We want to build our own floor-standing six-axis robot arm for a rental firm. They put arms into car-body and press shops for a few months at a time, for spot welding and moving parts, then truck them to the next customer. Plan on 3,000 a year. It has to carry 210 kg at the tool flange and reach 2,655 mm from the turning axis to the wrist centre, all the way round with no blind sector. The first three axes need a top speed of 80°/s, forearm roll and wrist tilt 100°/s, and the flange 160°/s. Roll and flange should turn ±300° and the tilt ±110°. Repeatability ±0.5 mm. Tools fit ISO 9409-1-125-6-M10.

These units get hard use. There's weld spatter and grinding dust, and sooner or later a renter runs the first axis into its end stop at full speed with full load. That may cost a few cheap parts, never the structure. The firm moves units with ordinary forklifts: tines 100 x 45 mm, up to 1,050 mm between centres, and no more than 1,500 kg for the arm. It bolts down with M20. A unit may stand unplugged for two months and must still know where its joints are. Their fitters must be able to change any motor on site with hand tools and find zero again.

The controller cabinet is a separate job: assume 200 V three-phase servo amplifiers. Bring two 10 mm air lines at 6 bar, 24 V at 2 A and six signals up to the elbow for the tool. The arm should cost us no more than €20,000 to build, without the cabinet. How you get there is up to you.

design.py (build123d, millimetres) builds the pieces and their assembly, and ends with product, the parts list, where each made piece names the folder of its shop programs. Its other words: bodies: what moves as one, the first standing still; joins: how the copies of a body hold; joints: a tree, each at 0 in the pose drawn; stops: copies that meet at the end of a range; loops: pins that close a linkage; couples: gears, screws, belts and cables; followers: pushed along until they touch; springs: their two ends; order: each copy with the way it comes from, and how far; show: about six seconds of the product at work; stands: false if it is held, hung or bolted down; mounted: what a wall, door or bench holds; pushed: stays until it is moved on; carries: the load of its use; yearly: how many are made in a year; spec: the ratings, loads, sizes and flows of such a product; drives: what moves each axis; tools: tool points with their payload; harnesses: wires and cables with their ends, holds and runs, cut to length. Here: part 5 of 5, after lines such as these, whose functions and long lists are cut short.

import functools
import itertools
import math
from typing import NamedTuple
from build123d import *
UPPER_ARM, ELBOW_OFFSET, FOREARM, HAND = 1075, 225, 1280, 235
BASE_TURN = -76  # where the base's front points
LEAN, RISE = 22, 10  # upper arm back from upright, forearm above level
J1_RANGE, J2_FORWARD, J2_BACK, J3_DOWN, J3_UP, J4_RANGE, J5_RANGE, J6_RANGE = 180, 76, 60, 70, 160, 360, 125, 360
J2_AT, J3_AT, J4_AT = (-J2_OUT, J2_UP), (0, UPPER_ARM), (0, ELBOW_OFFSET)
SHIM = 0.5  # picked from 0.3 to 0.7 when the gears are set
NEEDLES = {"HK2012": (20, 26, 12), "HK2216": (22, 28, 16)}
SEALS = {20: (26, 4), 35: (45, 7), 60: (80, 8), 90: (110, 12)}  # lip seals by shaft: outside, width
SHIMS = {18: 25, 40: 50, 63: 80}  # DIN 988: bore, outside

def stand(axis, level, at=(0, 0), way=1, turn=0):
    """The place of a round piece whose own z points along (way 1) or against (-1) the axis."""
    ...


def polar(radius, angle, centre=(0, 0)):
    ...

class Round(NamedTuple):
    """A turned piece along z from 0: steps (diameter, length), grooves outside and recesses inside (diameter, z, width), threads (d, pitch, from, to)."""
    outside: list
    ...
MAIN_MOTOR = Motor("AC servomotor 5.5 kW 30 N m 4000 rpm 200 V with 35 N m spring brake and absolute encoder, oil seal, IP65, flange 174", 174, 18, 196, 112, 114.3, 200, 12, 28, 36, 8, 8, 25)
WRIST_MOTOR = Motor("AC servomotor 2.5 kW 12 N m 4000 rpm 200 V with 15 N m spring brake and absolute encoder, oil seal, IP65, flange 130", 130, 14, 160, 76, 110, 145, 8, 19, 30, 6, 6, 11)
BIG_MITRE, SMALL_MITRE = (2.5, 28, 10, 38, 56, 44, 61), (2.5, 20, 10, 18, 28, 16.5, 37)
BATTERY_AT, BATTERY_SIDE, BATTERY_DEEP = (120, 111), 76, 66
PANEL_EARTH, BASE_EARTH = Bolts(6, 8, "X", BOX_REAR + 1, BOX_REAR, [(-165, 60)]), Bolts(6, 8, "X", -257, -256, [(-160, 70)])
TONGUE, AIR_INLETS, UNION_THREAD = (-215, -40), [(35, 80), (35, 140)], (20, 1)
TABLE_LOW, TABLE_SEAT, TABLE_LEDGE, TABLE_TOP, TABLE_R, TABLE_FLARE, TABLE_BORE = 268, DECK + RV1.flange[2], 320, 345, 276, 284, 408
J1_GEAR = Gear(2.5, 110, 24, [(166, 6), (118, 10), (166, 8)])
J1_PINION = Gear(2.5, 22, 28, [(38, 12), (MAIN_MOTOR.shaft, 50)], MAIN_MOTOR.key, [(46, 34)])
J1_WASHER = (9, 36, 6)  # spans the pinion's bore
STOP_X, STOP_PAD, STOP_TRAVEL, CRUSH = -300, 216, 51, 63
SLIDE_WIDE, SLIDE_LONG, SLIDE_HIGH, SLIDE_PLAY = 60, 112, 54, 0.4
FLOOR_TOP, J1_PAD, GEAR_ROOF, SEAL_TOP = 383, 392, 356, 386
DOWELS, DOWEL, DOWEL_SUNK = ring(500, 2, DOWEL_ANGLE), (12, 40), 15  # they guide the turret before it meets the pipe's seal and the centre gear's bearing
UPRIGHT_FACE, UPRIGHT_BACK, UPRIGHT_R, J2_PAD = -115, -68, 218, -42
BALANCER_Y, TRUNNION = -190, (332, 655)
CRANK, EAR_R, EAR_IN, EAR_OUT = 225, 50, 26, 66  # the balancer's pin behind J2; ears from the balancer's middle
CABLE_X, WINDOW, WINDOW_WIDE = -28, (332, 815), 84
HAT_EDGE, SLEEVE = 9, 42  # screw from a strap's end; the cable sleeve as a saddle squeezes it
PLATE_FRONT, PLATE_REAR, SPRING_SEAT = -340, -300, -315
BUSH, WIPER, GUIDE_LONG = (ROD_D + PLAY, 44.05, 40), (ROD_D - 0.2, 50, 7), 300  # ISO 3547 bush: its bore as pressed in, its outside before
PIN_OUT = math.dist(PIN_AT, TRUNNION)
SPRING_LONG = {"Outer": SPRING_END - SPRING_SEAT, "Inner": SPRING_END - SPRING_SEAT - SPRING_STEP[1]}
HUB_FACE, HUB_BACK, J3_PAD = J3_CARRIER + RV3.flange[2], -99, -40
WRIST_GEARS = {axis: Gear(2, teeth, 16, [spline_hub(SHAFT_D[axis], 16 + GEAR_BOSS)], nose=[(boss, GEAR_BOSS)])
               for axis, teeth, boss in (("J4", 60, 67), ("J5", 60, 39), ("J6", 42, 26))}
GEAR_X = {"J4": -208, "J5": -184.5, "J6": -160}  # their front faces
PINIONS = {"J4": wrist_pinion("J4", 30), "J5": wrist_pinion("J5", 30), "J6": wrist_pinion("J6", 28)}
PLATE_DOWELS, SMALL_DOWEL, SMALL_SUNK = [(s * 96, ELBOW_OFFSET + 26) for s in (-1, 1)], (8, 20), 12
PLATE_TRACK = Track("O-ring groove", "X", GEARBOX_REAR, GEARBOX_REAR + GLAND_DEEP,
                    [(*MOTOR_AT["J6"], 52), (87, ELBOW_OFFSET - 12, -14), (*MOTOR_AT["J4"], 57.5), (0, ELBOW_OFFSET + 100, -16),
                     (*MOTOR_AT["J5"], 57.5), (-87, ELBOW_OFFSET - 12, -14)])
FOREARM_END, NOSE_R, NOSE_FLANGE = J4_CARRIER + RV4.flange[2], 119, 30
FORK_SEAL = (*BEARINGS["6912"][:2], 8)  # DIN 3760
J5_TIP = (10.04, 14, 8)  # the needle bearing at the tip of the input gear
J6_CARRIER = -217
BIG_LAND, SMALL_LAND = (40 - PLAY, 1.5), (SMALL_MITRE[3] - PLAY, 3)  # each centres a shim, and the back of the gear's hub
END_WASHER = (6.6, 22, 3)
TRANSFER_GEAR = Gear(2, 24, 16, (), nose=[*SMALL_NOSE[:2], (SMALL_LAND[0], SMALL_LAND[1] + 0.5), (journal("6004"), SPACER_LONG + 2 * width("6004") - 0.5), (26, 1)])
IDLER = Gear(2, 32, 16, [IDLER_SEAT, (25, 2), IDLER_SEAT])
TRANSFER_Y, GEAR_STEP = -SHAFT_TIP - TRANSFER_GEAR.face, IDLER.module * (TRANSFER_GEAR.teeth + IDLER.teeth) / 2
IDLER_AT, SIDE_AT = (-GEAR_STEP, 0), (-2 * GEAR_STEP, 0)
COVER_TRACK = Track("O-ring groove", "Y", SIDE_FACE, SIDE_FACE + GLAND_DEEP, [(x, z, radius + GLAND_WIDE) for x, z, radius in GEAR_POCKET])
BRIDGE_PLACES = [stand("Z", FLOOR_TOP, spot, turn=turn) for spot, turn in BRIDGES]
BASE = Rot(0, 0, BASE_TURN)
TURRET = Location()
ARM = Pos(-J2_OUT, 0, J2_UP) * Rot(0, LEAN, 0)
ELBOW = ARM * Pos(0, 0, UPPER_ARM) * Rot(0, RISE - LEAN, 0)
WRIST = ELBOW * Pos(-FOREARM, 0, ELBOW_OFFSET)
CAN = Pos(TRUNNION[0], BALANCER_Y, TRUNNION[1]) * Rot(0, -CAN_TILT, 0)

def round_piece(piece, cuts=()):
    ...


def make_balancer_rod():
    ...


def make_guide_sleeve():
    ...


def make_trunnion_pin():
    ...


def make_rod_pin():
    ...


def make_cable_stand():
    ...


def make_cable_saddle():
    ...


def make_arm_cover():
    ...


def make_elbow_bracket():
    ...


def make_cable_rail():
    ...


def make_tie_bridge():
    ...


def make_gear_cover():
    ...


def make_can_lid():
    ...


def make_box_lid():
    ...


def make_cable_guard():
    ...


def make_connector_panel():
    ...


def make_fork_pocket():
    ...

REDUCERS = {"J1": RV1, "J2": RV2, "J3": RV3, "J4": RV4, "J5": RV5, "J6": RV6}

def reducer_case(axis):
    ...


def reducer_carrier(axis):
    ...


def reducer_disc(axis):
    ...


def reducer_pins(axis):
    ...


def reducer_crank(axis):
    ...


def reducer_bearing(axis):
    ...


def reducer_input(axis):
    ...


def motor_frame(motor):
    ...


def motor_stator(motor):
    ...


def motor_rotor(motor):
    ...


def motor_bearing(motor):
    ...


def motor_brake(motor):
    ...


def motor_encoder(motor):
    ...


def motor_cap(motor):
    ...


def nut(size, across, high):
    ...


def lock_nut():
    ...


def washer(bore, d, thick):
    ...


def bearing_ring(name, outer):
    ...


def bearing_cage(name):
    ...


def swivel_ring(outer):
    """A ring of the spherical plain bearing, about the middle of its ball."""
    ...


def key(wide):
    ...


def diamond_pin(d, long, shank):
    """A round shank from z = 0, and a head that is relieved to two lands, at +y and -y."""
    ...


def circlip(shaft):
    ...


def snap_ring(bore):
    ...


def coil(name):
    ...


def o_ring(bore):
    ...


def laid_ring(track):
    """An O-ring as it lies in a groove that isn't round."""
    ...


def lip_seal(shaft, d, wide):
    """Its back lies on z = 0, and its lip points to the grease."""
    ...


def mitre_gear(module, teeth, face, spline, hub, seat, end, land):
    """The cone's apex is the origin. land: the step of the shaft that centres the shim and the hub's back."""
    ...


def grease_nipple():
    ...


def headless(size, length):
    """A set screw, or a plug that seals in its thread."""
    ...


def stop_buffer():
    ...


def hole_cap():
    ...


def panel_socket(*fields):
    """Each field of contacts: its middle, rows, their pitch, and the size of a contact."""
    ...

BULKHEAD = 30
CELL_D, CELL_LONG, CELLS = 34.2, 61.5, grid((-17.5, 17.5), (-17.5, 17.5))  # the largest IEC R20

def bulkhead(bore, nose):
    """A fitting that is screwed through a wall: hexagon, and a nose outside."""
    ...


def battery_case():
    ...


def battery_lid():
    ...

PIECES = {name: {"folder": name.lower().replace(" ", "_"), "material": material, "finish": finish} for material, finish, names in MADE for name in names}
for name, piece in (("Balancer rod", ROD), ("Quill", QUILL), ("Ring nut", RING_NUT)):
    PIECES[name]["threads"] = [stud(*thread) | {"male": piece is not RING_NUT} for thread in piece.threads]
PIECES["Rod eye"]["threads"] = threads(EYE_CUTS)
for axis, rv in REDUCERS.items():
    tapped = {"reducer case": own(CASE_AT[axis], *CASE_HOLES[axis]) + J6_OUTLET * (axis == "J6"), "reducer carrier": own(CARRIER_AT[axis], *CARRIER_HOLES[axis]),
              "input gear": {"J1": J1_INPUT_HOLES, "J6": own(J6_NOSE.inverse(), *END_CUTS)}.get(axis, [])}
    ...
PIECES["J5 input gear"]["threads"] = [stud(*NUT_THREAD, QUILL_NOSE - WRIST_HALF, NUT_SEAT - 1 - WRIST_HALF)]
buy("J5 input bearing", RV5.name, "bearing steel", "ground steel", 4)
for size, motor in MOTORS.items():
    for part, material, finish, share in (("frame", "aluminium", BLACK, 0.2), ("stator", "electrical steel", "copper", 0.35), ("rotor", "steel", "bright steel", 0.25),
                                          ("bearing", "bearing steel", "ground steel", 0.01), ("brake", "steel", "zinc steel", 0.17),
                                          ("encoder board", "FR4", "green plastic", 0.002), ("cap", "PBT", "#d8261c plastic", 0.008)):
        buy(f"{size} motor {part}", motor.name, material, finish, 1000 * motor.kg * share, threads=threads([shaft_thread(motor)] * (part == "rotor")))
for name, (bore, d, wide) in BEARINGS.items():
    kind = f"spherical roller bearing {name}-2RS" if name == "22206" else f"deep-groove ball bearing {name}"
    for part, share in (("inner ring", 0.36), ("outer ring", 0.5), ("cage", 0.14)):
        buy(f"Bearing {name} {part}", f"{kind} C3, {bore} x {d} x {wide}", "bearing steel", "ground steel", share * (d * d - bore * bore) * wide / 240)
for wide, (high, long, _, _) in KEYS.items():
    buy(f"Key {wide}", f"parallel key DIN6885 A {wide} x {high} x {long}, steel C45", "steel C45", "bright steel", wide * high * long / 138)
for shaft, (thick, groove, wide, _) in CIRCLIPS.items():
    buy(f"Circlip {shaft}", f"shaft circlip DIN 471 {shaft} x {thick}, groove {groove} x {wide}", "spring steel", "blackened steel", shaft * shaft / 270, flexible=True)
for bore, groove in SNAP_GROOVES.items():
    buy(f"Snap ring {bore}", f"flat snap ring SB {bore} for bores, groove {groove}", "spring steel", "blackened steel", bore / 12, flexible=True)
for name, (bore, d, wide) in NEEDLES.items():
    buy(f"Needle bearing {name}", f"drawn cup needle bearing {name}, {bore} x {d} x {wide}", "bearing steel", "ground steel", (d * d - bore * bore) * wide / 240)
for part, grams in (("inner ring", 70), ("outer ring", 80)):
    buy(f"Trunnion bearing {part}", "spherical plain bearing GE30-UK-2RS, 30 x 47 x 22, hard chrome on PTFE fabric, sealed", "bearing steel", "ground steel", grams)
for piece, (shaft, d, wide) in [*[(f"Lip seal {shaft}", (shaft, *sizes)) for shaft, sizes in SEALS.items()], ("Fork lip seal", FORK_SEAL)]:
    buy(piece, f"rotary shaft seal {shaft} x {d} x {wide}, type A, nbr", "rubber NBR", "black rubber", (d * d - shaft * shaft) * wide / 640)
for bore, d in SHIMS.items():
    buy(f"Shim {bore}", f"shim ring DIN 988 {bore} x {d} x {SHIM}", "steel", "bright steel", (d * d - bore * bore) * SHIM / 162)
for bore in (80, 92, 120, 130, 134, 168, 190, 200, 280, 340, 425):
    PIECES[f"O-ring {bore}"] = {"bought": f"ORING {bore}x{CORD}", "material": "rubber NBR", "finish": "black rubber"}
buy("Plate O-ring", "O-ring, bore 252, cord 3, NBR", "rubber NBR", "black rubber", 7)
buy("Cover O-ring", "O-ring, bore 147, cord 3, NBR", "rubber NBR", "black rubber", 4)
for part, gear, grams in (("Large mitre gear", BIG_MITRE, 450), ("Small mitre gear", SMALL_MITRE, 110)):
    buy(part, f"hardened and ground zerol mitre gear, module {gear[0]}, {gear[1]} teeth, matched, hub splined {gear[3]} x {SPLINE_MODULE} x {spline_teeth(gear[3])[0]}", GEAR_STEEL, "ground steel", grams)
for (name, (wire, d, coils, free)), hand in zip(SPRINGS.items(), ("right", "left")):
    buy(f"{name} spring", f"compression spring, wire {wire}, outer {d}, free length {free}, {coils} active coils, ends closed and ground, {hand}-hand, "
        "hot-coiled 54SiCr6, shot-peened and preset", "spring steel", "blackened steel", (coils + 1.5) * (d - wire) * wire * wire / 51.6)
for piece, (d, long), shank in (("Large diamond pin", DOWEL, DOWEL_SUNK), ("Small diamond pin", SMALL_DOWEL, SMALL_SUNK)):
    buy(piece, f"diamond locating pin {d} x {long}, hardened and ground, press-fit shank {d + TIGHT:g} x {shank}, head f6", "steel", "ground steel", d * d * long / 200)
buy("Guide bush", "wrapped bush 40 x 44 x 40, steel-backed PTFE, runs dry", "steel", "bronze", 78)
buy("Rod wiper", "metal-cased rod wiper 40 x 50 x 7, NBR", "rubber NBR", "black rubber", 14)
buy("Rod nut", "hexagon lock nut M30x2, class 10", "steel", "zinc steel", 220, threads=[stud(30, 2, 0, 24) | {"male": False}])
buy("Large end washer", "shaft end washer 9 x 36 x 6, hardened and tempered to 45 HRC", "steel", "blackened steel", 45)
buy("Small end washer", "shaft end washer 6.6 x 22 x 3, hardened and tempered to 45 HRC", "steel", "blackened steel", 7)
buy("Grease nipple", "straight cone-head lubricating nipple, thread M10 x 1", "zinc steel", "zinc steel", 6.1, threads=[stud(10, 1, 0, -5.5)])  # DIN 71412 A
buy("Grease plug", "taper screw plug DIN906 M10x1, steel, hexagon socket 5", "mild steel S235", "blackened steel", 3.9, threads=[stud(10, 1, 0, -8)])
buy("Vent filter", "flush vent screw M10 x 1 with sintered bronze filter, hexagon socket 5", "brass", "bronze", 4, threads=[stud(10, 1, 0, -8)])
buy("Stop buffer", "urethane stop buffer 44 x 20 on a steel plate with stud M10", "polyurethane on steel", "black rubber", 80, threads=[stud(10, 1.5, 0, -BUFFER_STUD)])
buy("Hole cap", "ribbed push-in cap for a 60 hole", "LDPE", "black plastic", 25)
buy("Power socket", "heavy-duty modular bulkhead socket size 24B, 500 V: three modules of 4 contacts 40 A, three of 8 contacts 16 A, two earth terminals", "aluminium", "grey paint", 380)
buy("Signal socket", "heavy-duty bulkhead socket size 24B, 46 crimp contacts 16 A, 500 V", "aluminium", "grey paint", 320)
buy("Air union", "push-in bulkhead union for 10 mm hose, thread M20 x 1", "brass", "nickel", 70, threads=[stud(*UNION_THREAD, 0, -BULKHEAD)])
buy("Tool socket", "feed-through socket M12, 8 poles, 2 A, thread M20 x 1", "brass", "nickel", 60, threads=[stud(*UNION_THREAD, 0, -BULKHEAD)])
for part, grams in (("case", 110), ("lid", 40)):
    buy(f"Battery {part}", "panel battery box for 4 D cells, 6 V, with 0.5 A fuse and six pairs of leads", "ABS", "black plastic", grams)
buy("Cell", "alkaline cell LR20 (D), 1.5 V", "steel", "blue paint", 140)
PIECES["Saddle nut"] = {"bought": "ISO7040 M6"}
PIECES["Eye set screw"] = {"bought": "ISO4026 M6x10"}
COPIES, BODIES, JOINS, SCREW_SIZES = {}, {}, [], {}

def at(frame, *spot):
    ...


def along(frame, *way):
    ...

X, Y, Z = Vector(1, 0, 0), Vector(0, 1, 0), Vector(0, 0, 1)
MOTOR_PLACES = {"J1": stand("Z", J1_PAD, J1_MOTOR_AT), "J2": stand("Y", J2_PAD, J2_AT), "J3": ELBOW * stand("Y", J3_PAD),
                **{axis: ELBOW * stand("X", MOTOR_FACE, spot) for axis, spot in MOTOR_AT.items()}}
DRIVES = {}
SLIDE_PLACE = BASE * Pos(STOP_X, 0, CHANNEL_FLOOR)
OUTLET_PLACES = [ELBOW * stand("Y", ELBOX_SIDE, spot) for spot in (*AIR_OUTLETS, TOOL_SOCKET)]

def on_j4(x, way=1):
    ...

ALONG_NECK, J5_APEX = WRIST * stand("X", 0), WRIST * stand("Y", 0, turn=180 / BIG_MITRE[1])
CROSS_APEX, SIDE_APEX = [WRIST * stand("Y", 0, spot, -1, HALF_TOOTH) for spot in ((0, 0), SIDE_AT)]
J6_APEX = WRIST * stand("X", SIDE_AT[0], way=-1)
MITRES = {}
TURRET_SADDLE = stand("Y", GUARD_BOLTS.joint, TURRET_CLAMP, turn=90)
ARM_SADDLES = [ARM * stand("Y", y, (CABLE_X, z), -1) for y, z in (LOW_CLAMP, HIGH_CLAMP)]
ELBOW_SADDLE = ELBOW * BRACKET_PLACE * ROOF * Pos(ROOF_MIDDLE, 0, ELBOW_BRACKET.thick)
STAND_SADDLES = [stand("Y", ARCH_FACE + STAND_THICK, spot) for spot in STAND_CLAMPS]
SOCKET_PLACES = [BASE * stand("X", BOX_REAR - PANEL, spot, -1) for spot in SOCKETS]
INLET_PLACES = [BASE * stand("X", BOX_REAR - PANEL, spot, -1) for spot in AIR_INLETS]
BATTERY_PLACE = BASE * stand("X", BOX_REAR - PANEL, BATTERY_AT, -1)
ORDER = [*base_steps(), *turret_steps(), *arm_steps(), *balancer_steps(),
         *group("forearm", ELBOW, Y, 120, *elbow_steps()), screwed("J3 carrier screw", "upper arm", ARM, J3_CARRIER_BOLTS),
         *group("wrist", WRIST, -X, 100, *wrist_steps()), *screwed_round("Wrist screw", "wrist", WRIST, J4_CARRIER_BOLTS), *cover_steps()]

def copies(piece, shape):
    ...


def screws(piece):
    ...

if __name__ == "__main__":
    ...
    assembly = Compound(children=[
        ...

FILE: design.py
        *copies("Balancer rod", make_balancer_rod()),  # Balancer rod
        *copies("Trunnion pin", make_trunnion_pin()),  # Trunnion pin
        *copies("Rod pin", make_rod_pin()),  # Rod pin
        *copies("Guide sleeve", make_guide_sleeve()),  # Guide sleeve
        *copies("Outer spring", coil("Outer")),  # Outer spring
        *copies("Inner spring", coil("Inner")),  # Inner spring
        *copies("Cable stand", make_cable_stand()),  # Cable stand
        *copies("Cable saddle", make_cable_saddle()),  # Cable saddle
        *copies("Arm cover", make_arm_cover()),  # Arm cover
        *copies("Elbow bracket", make_elbow_bracket()),  # Elbow bracket
        *copies("Gear cover", make_gear_cover()),  # Gear cover
        *copies("Can lid", make_can_lid()),  # Can lid
        *copies("Box lid", make_box_lid()),  # Box lid
        *copies("Cable guard", make_cable_guard()),  # Cable guard
        *copies("Cable rail", make_cable_rail()),  # Cable rail
        *copies("Tie bridge", make_tie_bridge()),  # Tie bridge
        *copies("Connector panel", make_connector_panel()),  # Connector panel
        *copies("Fork pocket", make_fork_pocket()),  # Fork pocket
        *copies("J1 reducer case", reducer_case("J1")),  # J1 reducer case
        *copies("J1 reducer carrier", reducer_carrier("J1")),  # J1 reducer carrier
        *copies("J1 cycloid disc", reducer_disc("J1")),  # J1 cycloid disc
        *copies("J1 ring pins", reducer_pins("J1")),  # J1 ring pins
        *copies("J1 crank", reducer_crank("J1")),  # J1 crank
        *copies("J1 main bearing", reducer_bearing("J1")),  # J1 main bearing
        *copies("J1 input gear", reducer_input("J1")),  # J1 input gear
        *copies("J2 reducer case", reducer_case("J2")),  # J2 reducer case
        *copies("J2 reducer carrier", reducer_carrier("J2")),  # J2 reducer carrier
        *copies("J2 cycloid disc", reducer_disc("J2")),  # J2 cycloid disc
        *copies("J2 ring pins", reducer_pins("J2")),  # J2 ring pins
        *copies("J2 crank", reducer_crank("J2")),  # J2 crank
        *copies("J2 main bearing", reducer_bearing("J2")),  # J2 main bearing
        *copies("J2 input gear", reducer_input("J2")),  # J2 input gear
        *copies("J3 reducer case", reducer_case("J3")),  # J3 reducer case
        *copies("J3 reducer carrier", reducer_carrier("J3")),  # J3 reducer carrier
        *copies("J3 cycloid disc", reducer_disc("J3")),  # J3 cycloid disc
        *copies("J3 ring pins", reducer_pins("J3")),  # J3 ring pins
        *copies("J3 crank", reducer_crank("J3")),  # J3 crank
        *copies("J3 main bearing", reducer_bearing("J3")),  # J3 main bearing
        *copies("J3 input gear", reducer_input("J3")),  # J3 input gear
        *copies("J4 reducer case", reducer_case("J4")),  # J4 reducer case
        *copies("J4 reducer carrier", reducer_carrier("J4")),  # J4 reducer carrier
        *copies("J4 cycloid disc", reducer_disc("J4")),  # J4 cycloid disc
        *copies("J4 ring pins", reducer_pins("J4")),  # J4 ring pins
        *copies("J4 crank", reducer_crank("J4")),  # J4 crank
        *copies("J4 main bearing", reducer_bearing("J4")),  # J4 main bearing
        *copies("J4 input gear", reducer_input("J4")),  # J4 input gear
        *copies("J5 reducer case", reducer_case("J5")),  # J5 reducer case
        *copies("J5 reducer carrier", reducer_carrier("J5")),  # J5 reducer carrier
        *copies("J5 cycloid disc", reducer_disc("J5")),  # J5 cycloid disc
        *copies("J5 ring pins", reducer_pins("J5")),  # J5 ring pins
        *copies("J5 crank", reducer_crank("J5")),  # J5 crank
        *copies("J5 main bearing", reducer_bearing("J5")),  # J5 main bearing
        *copies("J5 input gear", reducer_input("J5")),  # J5 input gear
        *copies("J5 input bearing", washer(*J5_TIP)),  # J5 input bearing
        *copies("J6 reducer case", reducer_case("J6")),  # J6 reducer case
        *copies("J6 reducer carrier", reducer_carrier("J6")),  # J6 reducer carrier
        *copies("J6 cycloid disc", reducer_disc("J6")),  # J6 cycloid disc
        *copies("J6 ring pins", reducer_pins("J6")),  # J6 ring pins
        *copies("J6 crank", reducer_crank("J6")),  # J6 crank
        *copies("J6 main bearing", reducer_bearing("J6")),  # J6 main bearing
        *copies("J6 input gear", reducer_input("J6")),  # J6 input gear
        *copies("Main motor frame", motor_frame(MAIN_MOTOR)),  # Main motor frame
        *copies("Main motor stator", motor_stator(MAIN_MOTOR)),  # Main motor stator
        *copies("Main motor rotor", motor_rotor(MAIN_MOTOR)),  # Main motor rotor
        *copies("Main motor bearing", motor_bearing(MAIN_MOTOR)),  # Main motor bearing
        *copies("Main motor brake", motor_brake(MAIN_MOTOR)),  # Main motor brake
        *copies("Main motor encoder board", motor_encoder(MAIN_MOTOR)),  # Main motor encoder board
        *copies("Main motor cap", motor_cap(MAIN_MOTOR)),  # Main motor cap
        *copies("Wrist motor frame", motor_frame(WRIST_MOTOR)),  # Wrist motor frame
        *copies("Wrist motor stator", motor_stator(WRIST_MOTOR)),  # Wrist motor stator
        *copies("Wrist motor rotor", motor_rotor(WRIST_MOTOR)),  # Wrist motor rotor
        *copies("Wrist motor bearing", motor_bearing(WRIST_MOTOR)),  # Wrist motor bearing
        *copies("Wrist motor brake", motor_brake(WRIST_MOTOR)),  # Wrist motor brake
        *copies("Wrist motor encoder board", motor_encoder(WRIST_MOTOR)),  # Wrist motor encoder board
        *copies("Wrist motor cap", motor_cap(WRIST_MOTOR)),  # Wrist motor cap
        *copies("Bearing 6901 inner ring", bearing_ring("6901", outer=False)),  # Bearing 6901 inner ring
        *copies("Bearing 6901 outer ring", bearing_ring("6901", outer=True)),  # Bearing 6901 outer ring
        *copies("Bearing 6901 cage", bearing_cage("6901")),  # Bearing 6901 cage
        *copies("Bearing 6902 inner ring", bearing_ring("6902", outer=False)),  # Bearing 6902 inner ring
        *copies("Bearing 6902 outer ring", bearing_ring("6902", outer=True)),  # Bearing 6902 outer ring
        *copies("Bearing 6902 cage", bearing_cage("6902")),  # Bearing 6902 cage
        *copies("Bearing 6804 inner ring", bearing_ring("6804", outer=False)),  # Bearing 6804 inner ring
        *copies("Bearing 6804 outer ring", bearing_ring("6804", outer=True)),  # Bearing 6804 outer ring
        *copies("Bearing 6804 cage", bearing_cage("6804")),  # Bearing 6804 cage
        *copies("Bearing 6004 inner ring", bearing_ring("6004", outer=False)),  # Bearing 6004 inner ring
        *copies("Bearing 6004 outer ring", bearing_ring("6004", outer=True)),  # Bearing 6004 outer ring
        *copies("Bearing 6004 cage", bearing_cage("6004")),  # Bearing 6004 cage
        *copies("Bearing 6807 inner ring", bearing_ring("6807", outer=False)),  # Bearing 6807 inner ring
        *copies("Bearing 6807 outer ring", bearing_ring("6807", outer=True)),  # Bearing 6807 outer ring
        *copies("Bearing 6807 cage", bearing_cage("6807")),  # Bearing 6807 cage
        *copies("Bearing 6010 inner ring", bearing_ring("6010", outer=False)),  # Bearing 6010 inner ring
        *copies("Bearing 6010 outer ring", bearing_ring("6010", outer=True)),  # Bearing 6010 outer ring
        *copies("Bearing 6010 cage", bearing_cage("6010")),  # Bearing 6010 cage
        *copies("Bearing 6912 inner ring", bearing_ring("6912", outer=False)),  # Bearing 6912 inner ring
        *copies("Bearing 6912 outer ring", bearing_ring("6912", outer=True)),  # Bearing 6912 outer ring
        *copies("Bearing 6912 cage", bearing_cage("6912")),  # Bearing 6912 cage
        *copies("Bearing 6822 inner ring", bearing_ring("6822", outer=False)),  # Bearing 6822 inner ring
        *copies("Bearing 6822 outer ring", bearing_ring("6822", outer=True)),  # Bearing 6822 outer ring
        *copies("Bearing 6822 cage", bearing_cage("6822")),  # Bearing 6822 cage
        *copies("Bearing 22206 inner ring", bearing_ring("22206", outer=False)),  # Bearing 22206 inner ring
        *copies("Bearing 22206 outer ring", bearing_ring("22206", outer=True)),  # Bearing 22206 outer ring
        *copies("Bearing 22206 cage", bearing_cage("22206")),  # Bearing 22206 cage
        *copies("Needle bearing HK2012", washer(*NEEDLES["HK2012"])),  # Needle bearing HK2012
        *copies("Needle bearing HK2216", washer(*NEEDLES["HK2216"])),  # Needle bearing HK2216
        *copies("Trunnion bearing inner ring", swivel_ring(outer=False)),  # Trunnion bearing inner ring
        *copies("Trunnion bearing outer ring", swivel_ring(outer=True)),  # Trunnion bearing outer ring
        *copies("Key 6", key(6)),  # Key 6
        *copies("Key 8", key(8)),  # Key 8
        *copies("Circlip 15", circlip(15)),  # Circlip 15
        *copies("Circlip 20", circlip(20)),  # Circlip 20
        *copies("Circlip 35", circlip(35)),  # Circlip 35
        *copies("Circlip 60", circlip(60)),  # Circlip 60
        *copies("Snap ring 32", snap_ring(32)),  # Snap ring 32
        *copies("Snap ring 62", snap_ring(62)),  # Snap ring 62
        *copies("Shim 18", washer(18, SHIMS[18], SHIM)),  # Shim 18
        *copies("Shim 40", washer(40, SHIMS[40], SHIM)),  # Shim 40
        *copies("Shim 63", washer(63, SHIMS[63], SHIM)),  # Shim 63
        *copies("Lip seal 20", lip_seal(20, *SEALS[20])),  # Lip seal 20
        *copies("Lip seal 35", lip_seal(35, *SEALS[35])),  # Lip seal 35
        *copies("Fork lip seal", lip_seal(*FORK_SEAL)),  # Fork lip seal
        *copies("Lip seal 60", lip_seal(60, *SEALS[60])),  # Lip seal 60
        *copies("Lip seal 90", lip_seal(90, *SEALS[90])),  # Lip seal 90
        *copies("O-ring 80", o_ring(80)),  # O-ring 80
        *copies("O-ring 92", o_ring(92)),  # O-ring 92
        *copies("O-ring 120", o_ring(120)),  # O-ring 120
        *copies("O-ring 130", o_ring(130)),  # O-ring 130
        *copies("O-ring 134", o_ring(134)),  # O-ring 134
        *copies("O-ring 168", o_ring(168)),  # O-ring 168
        *copies("O-ring 190", o_ring(190)),  # O-ring 190
        *copies("O-ring 200", o_ring(200)),  # O-ring 200
        *copies("O-ring 280", o_ring(280)),  # O-ring 280
        *copies("O-ring 340", o_ring(340)),  # O-ring 340
        *copies("O-ring 425", o_ring(425)),  # O-ring 425
        *copies("Plate O-ring", laid_ring(PLATE_TRACK)),  # Plate O-ring
        *copies("Cover O-ring", laid_ring(COVER_TRACK)),  # Cover O-ring
        *copies("Large mitre gear", mitre_gear(*BIG_MITRE, BIG_LAND)),  # Large mitre gear
        *copies("Small mitre gear", mitre_gear(*SMALL_MITRE, SMALL_LAND)),  # Small mitre gear
        *copies("Guide bush", washer(*BUSH)),  # Guide bush
        *copies("Rod wiper", lip_seal(*WIPER)),  # Rod wiper
        *copies("Rod nut", nut(30, 46, 24)),  # Rod nut
        *copies("Large end washer", washer(*J1_WASHER)),  # Large end washer
        *copies("Small end washer", washer(*END_WASHER)),  # Small end washer
        *copies("Grease nipple", grease_nipple()),  # Grease nipple
        *copies("Grease plug", headless(10, 8)),  # Grease plug
        *copies("Vent filter", headless(10, 8)),  # Vent filter
        *copies("Eye set screw", headless(6, 10)),  # Eye set screw
        *copies("Stop buffer", stop_buffer()),  # Stop buffer
        *copies("Hole cap", hole_cap()),  # Hole cap
        *copies("Power socket", panel_socket((-24, 3, 15, 4), (24, 6, 7.5, 2.5))),  # Power socket
        *copies("Signal socket", panel_socket((0, 12, 8.5, 2.5))),  # Signal socket
        *copies("Air union", bulkhead(8, 19)),  # Air union
        *copies("Tool socket", bulkhead(8, 12)),  # Tool socket
        *copies("Battery case", battery_case()),  # Battery case
        *copies("Battery lid", battery_lid()),  # Battery lid
        *copies("Cell", round_piece(Round([(CELL_D, CELL_LONG)]))),  # Cell
        *copies("Saddle nut", lock_nut()),  # Saddle nut
        *screws("Pocket screw"),  # Pocket screw
        *screws("Pipe screw"),  # Pipe screw
        *screws("J1 carrier screw"),  # J1 carrier screw
        *screws("J1 gear screw"),  # J1 gear screw
        *screws("J1 case screw"),  # J1 case screw
        *copies("Table dowel", round_piece(Round([DOWEL], edge=1.2))),  # Table dowel
        *screws("Turret screw"),  # Turret screw
        *screws("Sheet screw"),  # Sheet screw
        *screws("J1 shaft screw"),  # J1 shaft screw
        *screws("Main motor screw"),  # Main motor screw
        *screws("J2 case screw"),  # J2 case screw
        *screws("J2 carrier screw"),  # J2 carrier screw
        *screws("J2 shaft screw"),  # J2 shaft screw
        *screws("Guide screw"),  # Guide screw
        *screws("Can screw"),  # Can screw
        *screws("Trunnion screw"),  # Trunnion screw
        *screws("Rod pin screw"),  # Rod pin screw
        *screws("J3 case screw"),  # J3 case screw
        *screws("Forearm screw"),  # Forearm screw
        *screws("J4 case screw"),  # J4 case screw
        *copies("Plate dowel", round_piece(Round([SMALL_DOWEL], edge=0.8))),  # Plate dowel
        *screws("Motor plate screw"),  # Motor plate screw
        *screws("J6 shaft screw"),  # J6 shaft screw
        *screws("J5 shaft screw"),  # J5 shaft screw
        *screws("J4 shaft screw"),  # J4 shaft screw
        *screws("Wrist motor screw"),  # Wrist motor screw
        *screws("J3 shaft screw"),  # J3 shaft screw
        *screws("Bracket screw"),  # Bracket screw
        *screws("J3 carrier screw"),  # J3 carrier screw
        *screws("J5 carrier screw"),  # J5 carrier screw
        *screws("J5 case screw"),  # J5 case screw
        *screws("Gear cover screw"),  # Gear cover screw
        *screws("J6 case screw"),  # J6 case screw
        *screws("Flange screw"),  # Flange screw
        *copies("Large diamond pin", diamond_pin(*DOWEL, DOWEL_SUNK)),  # Large diamond pin
        *copies("Small diamond pin", diamond_pin(*SMALL_DOWEL, SMALL_SUNK)),  # Small diamond pin
        *screws("Mitre screw"),  # Mitre screw
        *screws("Cartridge screw"),  # Cartridge screw
        *screws("Stop cover screw"),  # Stop cover screw
        *screws("Wrist screw"),  # Wrist screw
        *screws("Guard screw"),  # Guard screw
        *screws("Saddle screw"),  # Saddle screw
        *screws("Box lid screw"),  # Box lid screw
        *screws("Socket screw"),  # Socket screw
        *screws("Earth screw"),  # Earth screw
        *screws("Panel screw"),  # Panel screw
    ])


# ---------------------------------------------------------------- axes and drives
def hinge(name, on, moves, place, limits=None):
    return {"name": name, "type": "hinge", "on": on, "moves": moves, "at": at(place), "axis": along(place, Z)} | ({"range": limits} if limits else {})


def spinner(body, on, place):
    return hinge(body, on, body, place)


def couple(follows, drive, ratio, *between, **more):
    return {"follows": follows, "drive": drive, "ratio": ratio, "between": list(between), **more}


def reduced(axis, follows, sign, part="crank"):
    return couple(follows, axis, sign * REDUCERS[axis].ratio, f"{axis} input gear-1", f"{axis} {part}-1", unit=True)


ELBOW_BEND = RISE - LEAN
J1_POSE = -180 - BASE_TURN
STROKE = [math.dist(polar(CRANK, lean, J2_AT), TRUNNION) - PIN_OUT for lean in (-1, J2_FORWARD)]

JOINTS = [
    # the controller ends the ranges of J4, J5 and J6
    hinge("J1", "base", "turret", stand("Z", TABLE_LOW), [-J1_RANGE - J1_POSE, J1_RANGE - J1_POSE]),
    hinge("J2", "turret", "upper arm", stand("Y", UPRIGHT_FACE, J2_AT), [-J2_FORWARD - LEAN, J2_BACK - LEAN]),
    hinge("J3", "upper arm", "forearm", ELBOW * stand("Y", HUB_FACE), [-J3_DOWN - ELBOW_BEND, J3_UP - ELBOW_BEND]),
    hinge("J4", "forearm", "wrist", on_j4(FOREARM_END), [-J4_RANGE, J4_RANGE]),
    hinge("J5", "wrist", "hand", WRIST * stand("Y", 0), [-J5_RANGE, J5_RANGE]),
    hinge("J6", "hand", "flange", WRIST * stand("X", J6_CARRIER), [-J6_RANGE, J6_RANGE]),
    {"name": "stop slide", "type": "slide", "on": "base", "moves": "stop slide", "at": at(SLIDE_PLACE, 0, 0, SLIDE_HIGH / 2), "axis": along(BASE, Y), "range": [-STOP_TRAVEL, STOP_TRAVEL]},
    spinner("can", "turret", CAN * stand("Y", 0)),
    {"name": "rod", "type": "slide", "on": "can", "moves": "rod", "at": at(CAN, SPRING_SEAT, 0, 0), "axis": along(CAN, -X), "range": [math.floor(STROKE[0]), math.ceil(STROKE[1])]},
    spinner("J1 input", "turret", stand("Z", GEAR_ROOF)),
    *[spinner(f"{axis} rotor", "turret" if axis in ("J1", "J2") else "forearm", place) for axis, place in MOTOR_PLACES.items()],
    spinner("J4 shaft", "forearm", on_j4(GEAR_X["J4"])), spinner("J5 input", "wrist", J5_APEX), spinner("J5 shaft", "wrist", ALONG_NECK),
    spinner("J6 shaft", "wrist", ALONG_NECK), spinner("cross shaft", "hand", CROSS_APEX),
    spinner("idler", "hand", WRIST * stand("Y", TRANSFER_Y, IDLER_AT, -1)), spinner("side shaft", "hand", SIDE_APEX), spinner("J6 input", "hand", J6_APEX)]
SPUR_RATIO = {"J1": J1_GEAR.teeth / J1_PINION.teeth, **{axis: gear.teeth / PINIONS[axis].teeth for axis, gear in WRIST_GEARS.items()}}
COUPLES = [
    reduced("J1", "J1 input", -1), couple("J1 rotor", "J1 input", -SPUR_RATIO["J1"], "J1 pinion-1", "J1 gear-1"),
    reduced("J2", "J2 rotor", 1), reduced("J3", "J3 rotor", -1), reduced("J4", "J4 shaft", 1),
    reduced("J5", "J5 input", -1, "input bearing"), couple("J5 shaft", "J5 input", -1, MITRES["J5 shaft"], MITRES["J5 input"]),
    reduced("J6", "J6 input", -1), couple("side shaft", "J6 input", -1, MITRES["side shaft"], MITRES["J6 input"]),
    couple("idler", "side shaft", -TRANSFER_GEAR.teeth / IDLER.teeth, "Idler-1", "Transfer gear-2"),
    couple("cross shaft", "idler", -IDLER.teeth / TRANSFER_GEAR.teeth, "Transfer gear-1", "Idler-1"),
    # The shafts of J5 and J6 run through the axes before them: the J6 shaft also turns once with J5, and both motors also turn with J4
    # by their spur ratios. The controller adds these shares; a couple gives only the axis's own
    couple("J6 shaft", "cross shaft", -1, MITRES["J6 shaft"], MITRES["cross shaft"]),
    *[couple(f"{axis} rotor", f"{axis} shaft", -SPUR_RATIO[axis], f"{axis} pinion-1", f"{axis} gear-1") for axis in WRIST_GEARS]]
LOOPS = [{"between": ["rod", "upper arm"], "at": at(CAN, -PIN_OUT, 0, 0), "axis": [0, 1, 0]}]
# at the joint: rated N m (motor x ratio x 0.8, or the reducer's rating if that is less), peak N m, degrees a second
# J2's figures are the drive's alone. Weight and payload ask up to 11300 N m of J2 reaching forward; the balancer leaves it 4900 at most.
# J1's motor could peak at 11200; the amplifier holds it to 8800, to spare the turret from fatigue.
RATINGS = {"J1": (4480, 8800, 95), "J2": (4900, 12250, 90), "J3": (4900, 12250, 95), "J4": (1400, 3500, 120), "J5": (1400, 2800, 120), "J6": (780, 1950, 190)}

# ---------------------------------------------------------------- wiring where it is hidden
# The amplifiers, the brake relays and the stop circuit are in the controller's cabinet, which plugs into the two panel sockets.
#   200 V three-phase, from one amplifier an axis, on the socket "power", four pins an axis: over a work cycle 18 A rms to J1, J2, J3 (40 A contacts)
#       and 9 A to J4, J5, J6 (16 A contacts); one axis at stall torque takes 27 A or 11 A, which its wires and plugs bear without end
#   90 V DC, from the brake relays: 0.4 A a brake, on the same socket and each motor's plug; a stop opens relays and contactors, and the brakes close
#   5 V, 0.3 A an encoder, and its serial pair to the servo card; socket "signal", six pins an axis
#   6 V, from the four cells: keeps each encoder's count while the cabinet is off
#   24 V, 2 A, and six signals for the tool, from the socket "signal" to the elbow; two air hoses beside them
# The motors' leads are loose fine-stranded wires, which bear twisting. Outside the castings they lie in sleeve or corrugated conduit all the way;
# each conduit is screwed into its plug's back shell with a sealed fitting, over an insert with a hole for each wire.
# The harness rises on J1's axis to the top of the stand, and is clamped with J1 at mid travel.
SLEEVED, HOSED, TIED = {"cover": "grey sleeve"}, {"cover": "grey sleeve 40"}, {"cover": "ties"}
CONDUIT = {axis: {"cover": "conduit 12" if axis in PINIONS else "conduit 15"} for axis in REDUCERS}
MOTOR_LEADS = {"J3": (380, 305), "J4": (290, 305), "J5": (315, 360), "J6": (290, 290)}


def end(on, by, place, behind=0, **more):
    """A plug at this place, or on the inner end of a piece that reaches so far behind it."""
    return {"on": on, "by": by, "at": at(place, 0, 0, -behind), "out": along(place, -Z if behind else Z), **more}


def hold(how, copy, frame, spot, way, **more):
    return {how: copy, "at": at(frame, *spot), "along": along(frame, way), **more}


def led(frame, *spots):
    return [at(frame, *spot) for spot in spots]


def pins(axis):
    return [str(6 * list(REDUCERS).index(axis) + k) for k in range(1, 7)]


def motor_wires(axis):
    k, (size, amps) = list(REDUCERS).index(axis), (2.5, 9) if axis in PINIONS else (6, 18)
    cores = [(f"{axis} U", 4 * k + 1, f"{size} mm2 red", amps), (f"{axis} V", 4 * k + 2, f"{size} mm2 white", amps), (f"{axis} W", 4 * k + 3, f"{size} mm2 black", amps),
             ("PE", 4 * k + 4, f"{size} mm2 green-yellow", 0), (f"{axis} BK+", 2 * k + 25, "0.75 mm2 brown", 0.4), (f"{axis} BK-", 2 * k + 26, "0.75 mm2 grey", 0.4)]
    return [[net, f"power.{pin}", f"{axis} power.{n}", wire + " flex 600 V", load] for n, (net, pin, wire, load) in enumerate(cores, 1)]


def encoder_cable(axis):
    cores = [(f"{axis} +5V", "red", 0.3), (f"{axis} 0V", "black", 0.3), (f"{axis} RD", "white", 0.02), (f"{axis} XRD", "violet", 0.02), ("+6V", "orange", 0.001), ("0VB", "blue", 0.001)]
    return {"kind": "6x0.34 grey screened torsion robot cable", "from": "signal", "to": f"{axis} signal",
            "cores": [[net, pin, str(k), colour, load] for k, (pin, (net, colour, load)) in enumerate(zip(pins(axis), cores), 1)]}


TOOL_CORES = {"+24V": "red", "0V": "black", "RI1": "white", "RI2": "brown", "RI3": "grey", "RO1": "blue", "RO2": "violet", "HAND BROKEN": "orange"}
HARNESS = {
    "name": "Arm", "after": "@wrist",
    "ends": {**{name: end(f"{name.title()} socket-1", f"heavy-duty {poles}", place, 14, row=[0, 0, 1], keyed="coding pins", fitted_in_place=True)
                for name, poles, place in zip(("power", "signal"), (38, 46), SOCKET_PLACES)},
             **{name: {"on": f"Earth screw-{k}", "by": "ring M6", "at": at(BASE, bolt.joint, *bolt.spots[0]), "out": [0, 0, 1], "row": along(BASE, X * bolt.way)}
                for k, (name, bolt) in enumerate((("base earth", BASE_EARTH), ("panel earth", PANEL_EARTH)), 1)},
             "cells": end("Battery case-1", "lead", BATTERY_PLACE, BATTERY_DEEP), "tool": end("Tool socket-1", "M12 8", OUTLET_PLACES[2], BULKHEAD),
             **{f"air {k}": end(f"Air union-{k}", "fitting", place, BULKHEAD) for k, place in enumerate(OUTLET_PLACES[:2] + INLET_PLACES, 1)},
             **{f"{axis} power": end(drive["frame"], "M17 6" if axis in PINIONS else "M23 6", drive["sockets"][0], keyed="by axis", **({} if axis in PINIONS else {"amps": 30, "mm2": 6}))
                for axis, drive in DRIVES.items()},
             **{f"{axis} signal": end(drive["cap"], "M12 8", drive["sockets"][1], keyed="by axis") for axis, drive in DRIVES.items()}},
    "holds": {"bar": hold("tie", "Base-1", BASE, (*TONGUE, 58), X),
              "box": {"at": at(ELBOW, -206, -40, 18), "along": along(ELBOW, 0, 0.8, -0.6)},
              "bridge": hold("tie", "Tie bridge-1", BRIDGE_PLACES[0], (0, 0, 36), X), "floor": hold("tie", "Tie bridge-2", BRIDGE_PLACES[1], (0, 0, 41), X),
              "rail": hold("tie", "Cable rail-1", ELBOW, (10, 96, 132), X),
              **{name: hold("by", f"Cable saddle-{k}", place, (0, 0, SLEEVE / 2), Y, after=f"Cable saddle-{k}")
                 for k, (name, place) in enumerate(zip(("cheek", "low", "high", "roof", "rise", "crest", "fall"), (TURRET_SADDLE, *ARM_SADDLES, ELBOW_SADDLE, *STAND_SADDLES)), 1)}},
    "runs": [{"via": ["power", 214, "bar"], **TIED}, {"via": ["signal", 202, "bar"], **TIED}, ["air 3", 254, "bar"], ["air 4", 276, "bar"],
             ["panel earth", 135, "power"], ["base earth", 166, "power"], ["cells", 195, "signal"],
             {"via": ["bar", 1275, *led(BASE, (-115, -40, 54), (-30, -18, 48), (0, 0, 100), (0, 0, 300), (0, 0, 450), (0, 0, 800)), "rise"], **SLEEVED},
             {"via": ["rise", 275, *led(TURRET, (-18, 12, 1172), (-69, 12, 1196), (-120, 12, 1172)), "crest", 367, "fall"], **SLEEVED},
             {"via": ["fall", 385, *led(TURRET, (-125, 25, 600), (-110, 40, 470)), "bridge"], "cover": "conduit 23"},
             {"via": ["bridge", 280, *led(TURRET, (-265, 110, 480)), "J1 power"], **CONDUIT["J1"]}, ["bridge", 350, *led(TURRET, (-245, 115, 480), (-180, 175, 600)), "J1 signal"],
             {"via": ["bridge", 188, "J2 power"], **CONDUIT["J2"]}, ["bridge", 280, *led(TURRET, (-300, 150, 450)), "J2 signal"],
             {"via": ["fall", 460, *led(TURRET, (-120, -5, 600), (-60, -50, 470), (-20, -120, 430)), "floor"], **HOSED},
             {"via": ["floor", 200, *led(TURRET, (-25, -280, 450)), "cheek"], **HOSED},
             {"via": ["cheek", 690, *led(TURRET, (-200, -315, 500), (-285, -315, 600), (-295, -310, 740), (-255, -295, 880)), "low"], **HOSED},
             {"via": ["low", 577, *led(ARM, (CABLE_X, -274, 420), (CABLE_X, -270, 540), (CABLE_X, -276, 660), (CABLE_X, -303, 800)), "high"], **HOSED},
             {"via": ["high", 815, *led(ARM, (25, -320, 955), (105, -330, 1030), (115, -320, 1150), (45, -270, 1290), (-100, -210, 1370)), "roof"], **HOSED},
             {"via": ["roof", 390, *led(ELBOW, (-255, -178, 240), (-240, -135, 165), (-206, -92, 90)), "box"], **SLEEVED},
             ["box", 160, "air 1"], ["box", 165, "air 2"], ["box", 112, "tool"],
             {"via": ["box", 470, *led(ELBOW, (-206, 30, 18), (-206, 74, 72), (-180, 136, 160), (-100, 126, 168)), "rail"], **SLEEVED},
             *[{"via": ["rail", long, f"{axis} power"], **CONDUIT[axis]} for axis, (long, _) in MOTOR_LEADS.items()],
             *[["rail", long, f"{axis} signal"] for axis, (_, long) in MOTOR_LEADS.items()]],
    "wires": [*[wire for axis in REDUCERS for wire in motor_wires(axis)],
              ["PE", "power.37", "base earth.1", "6 mm2 green-yellow"], ["PE", "power.38", "panel earth.1", "2.5 mm2 green-yellow"],
              *[[net, f"cells.{k}", f"signal.{pins(axis)[3 + k]}", f"AWG24 {colour}", 0.001] for axis in REDUCERS for k, net, colour in ((1, "+6V", "orange"), (2, "0VB", "blue"))]],
    "cables": [*map(encoder_cable, REDUCERS), *[{"kind": "grey PU hose 10x6.5", "d": 10, "from": f"air {k + 2}", "to": f"air {k}"} for k in (1, 2)],
               {"kind": "8x0.34 grey torsion robot cable", "from": "signal", "to": "tool",
                "cores": [[net, str(36 + k), str(k), colour, 2 if k < 3 else 0.2] for k, (net, colour) in enumerate(TOOL_CORES.items(), 1)]}]}

product = {
    "name": "Six-axis industrial robot, 210 kg, reach 2655 mm",
    "yearly": 3000,
    "pieces": PIECES,
    "bodies": BODIES,
    "joins": JOINS,
    "joints": JOINTS,
    "couples": COUPLES,
    "loops": LOOPS,
    "followers": [{"joint": "stop slide", "between": ["Stop slide-1", "Table-1"], "pushed": True}],
    "stops": [{"joint": "stop slide", "at": side * STOP_TRAVEL, "between": [f"Crush tube-{k}", "Base-1"]} for k, side in enumerate((-1, 1), 1)],
    "springs": [{"copy": f"{name} spring-1", "from": ["can", at(CAN, SPRING_SEAT, 0, 0)], "to": ["rod", at(CAN, SPRING_SEAT + long, 0, 0)]} for name, long in SPRING_LONG.items()],
    "drives": [{"joint": axis, "by": [DRIVES[axis]["stator"], DRIVES[axis]["rotor"]], "rated": rated, "peak": peak, "speed": speed, "brake": True}
               | {"J5": {"with": "J4"}, "J6": {"with": "J5"}}.get(axis, {}) for axis, (rated, peak, speed) in RATINGS.items()],
    "tools": [{"on": "Tool flange-1", "at": at(WRIST, -HAND, 0, 0), "payload_kg": 210}],
    "carries": [{"on": ["Tool flange-1"], "newtons": 2060}],
    "order": ORDER,
    "harnesses": [HARNESS],
    "show": [{"move": {"J1": -35, "J2": -62, "J3": 8, "J4": 0, "J5": -46, "J6": 90}, "seconds": 1.5},
             {"move": {"J1": 20, "J2": -15, "J3": 10, "J4": 0, "J5": -70, "J6": 0}, "seconds": 1.2},
             {"move": {"J1": 110, "J2": -50, "J3": 35, "J4": 180, "J5": 60, "J6": -280}, "seconds": 1.8},
             {"move": {"J1": 0, "J2": 0, "J3": 0, "J4": 0, "J5": 0, "J6": 0}, "seconds": 1.8}],
    "stands": False,
    "mounted": ["Base-1"],
    "spec": {"grams": 1240000, "volts": 200, "mates": [["Tool flange-1", "PCD 125"]],
             "flows": [{"of": "air", "bar": 6, "in": at(inlet, 0, 0, 15), "out": at(outlet, 0, 0, 15)} for inlet, outlet in zip(INLET_PLACES, OUTLET_PLACES)]},
}
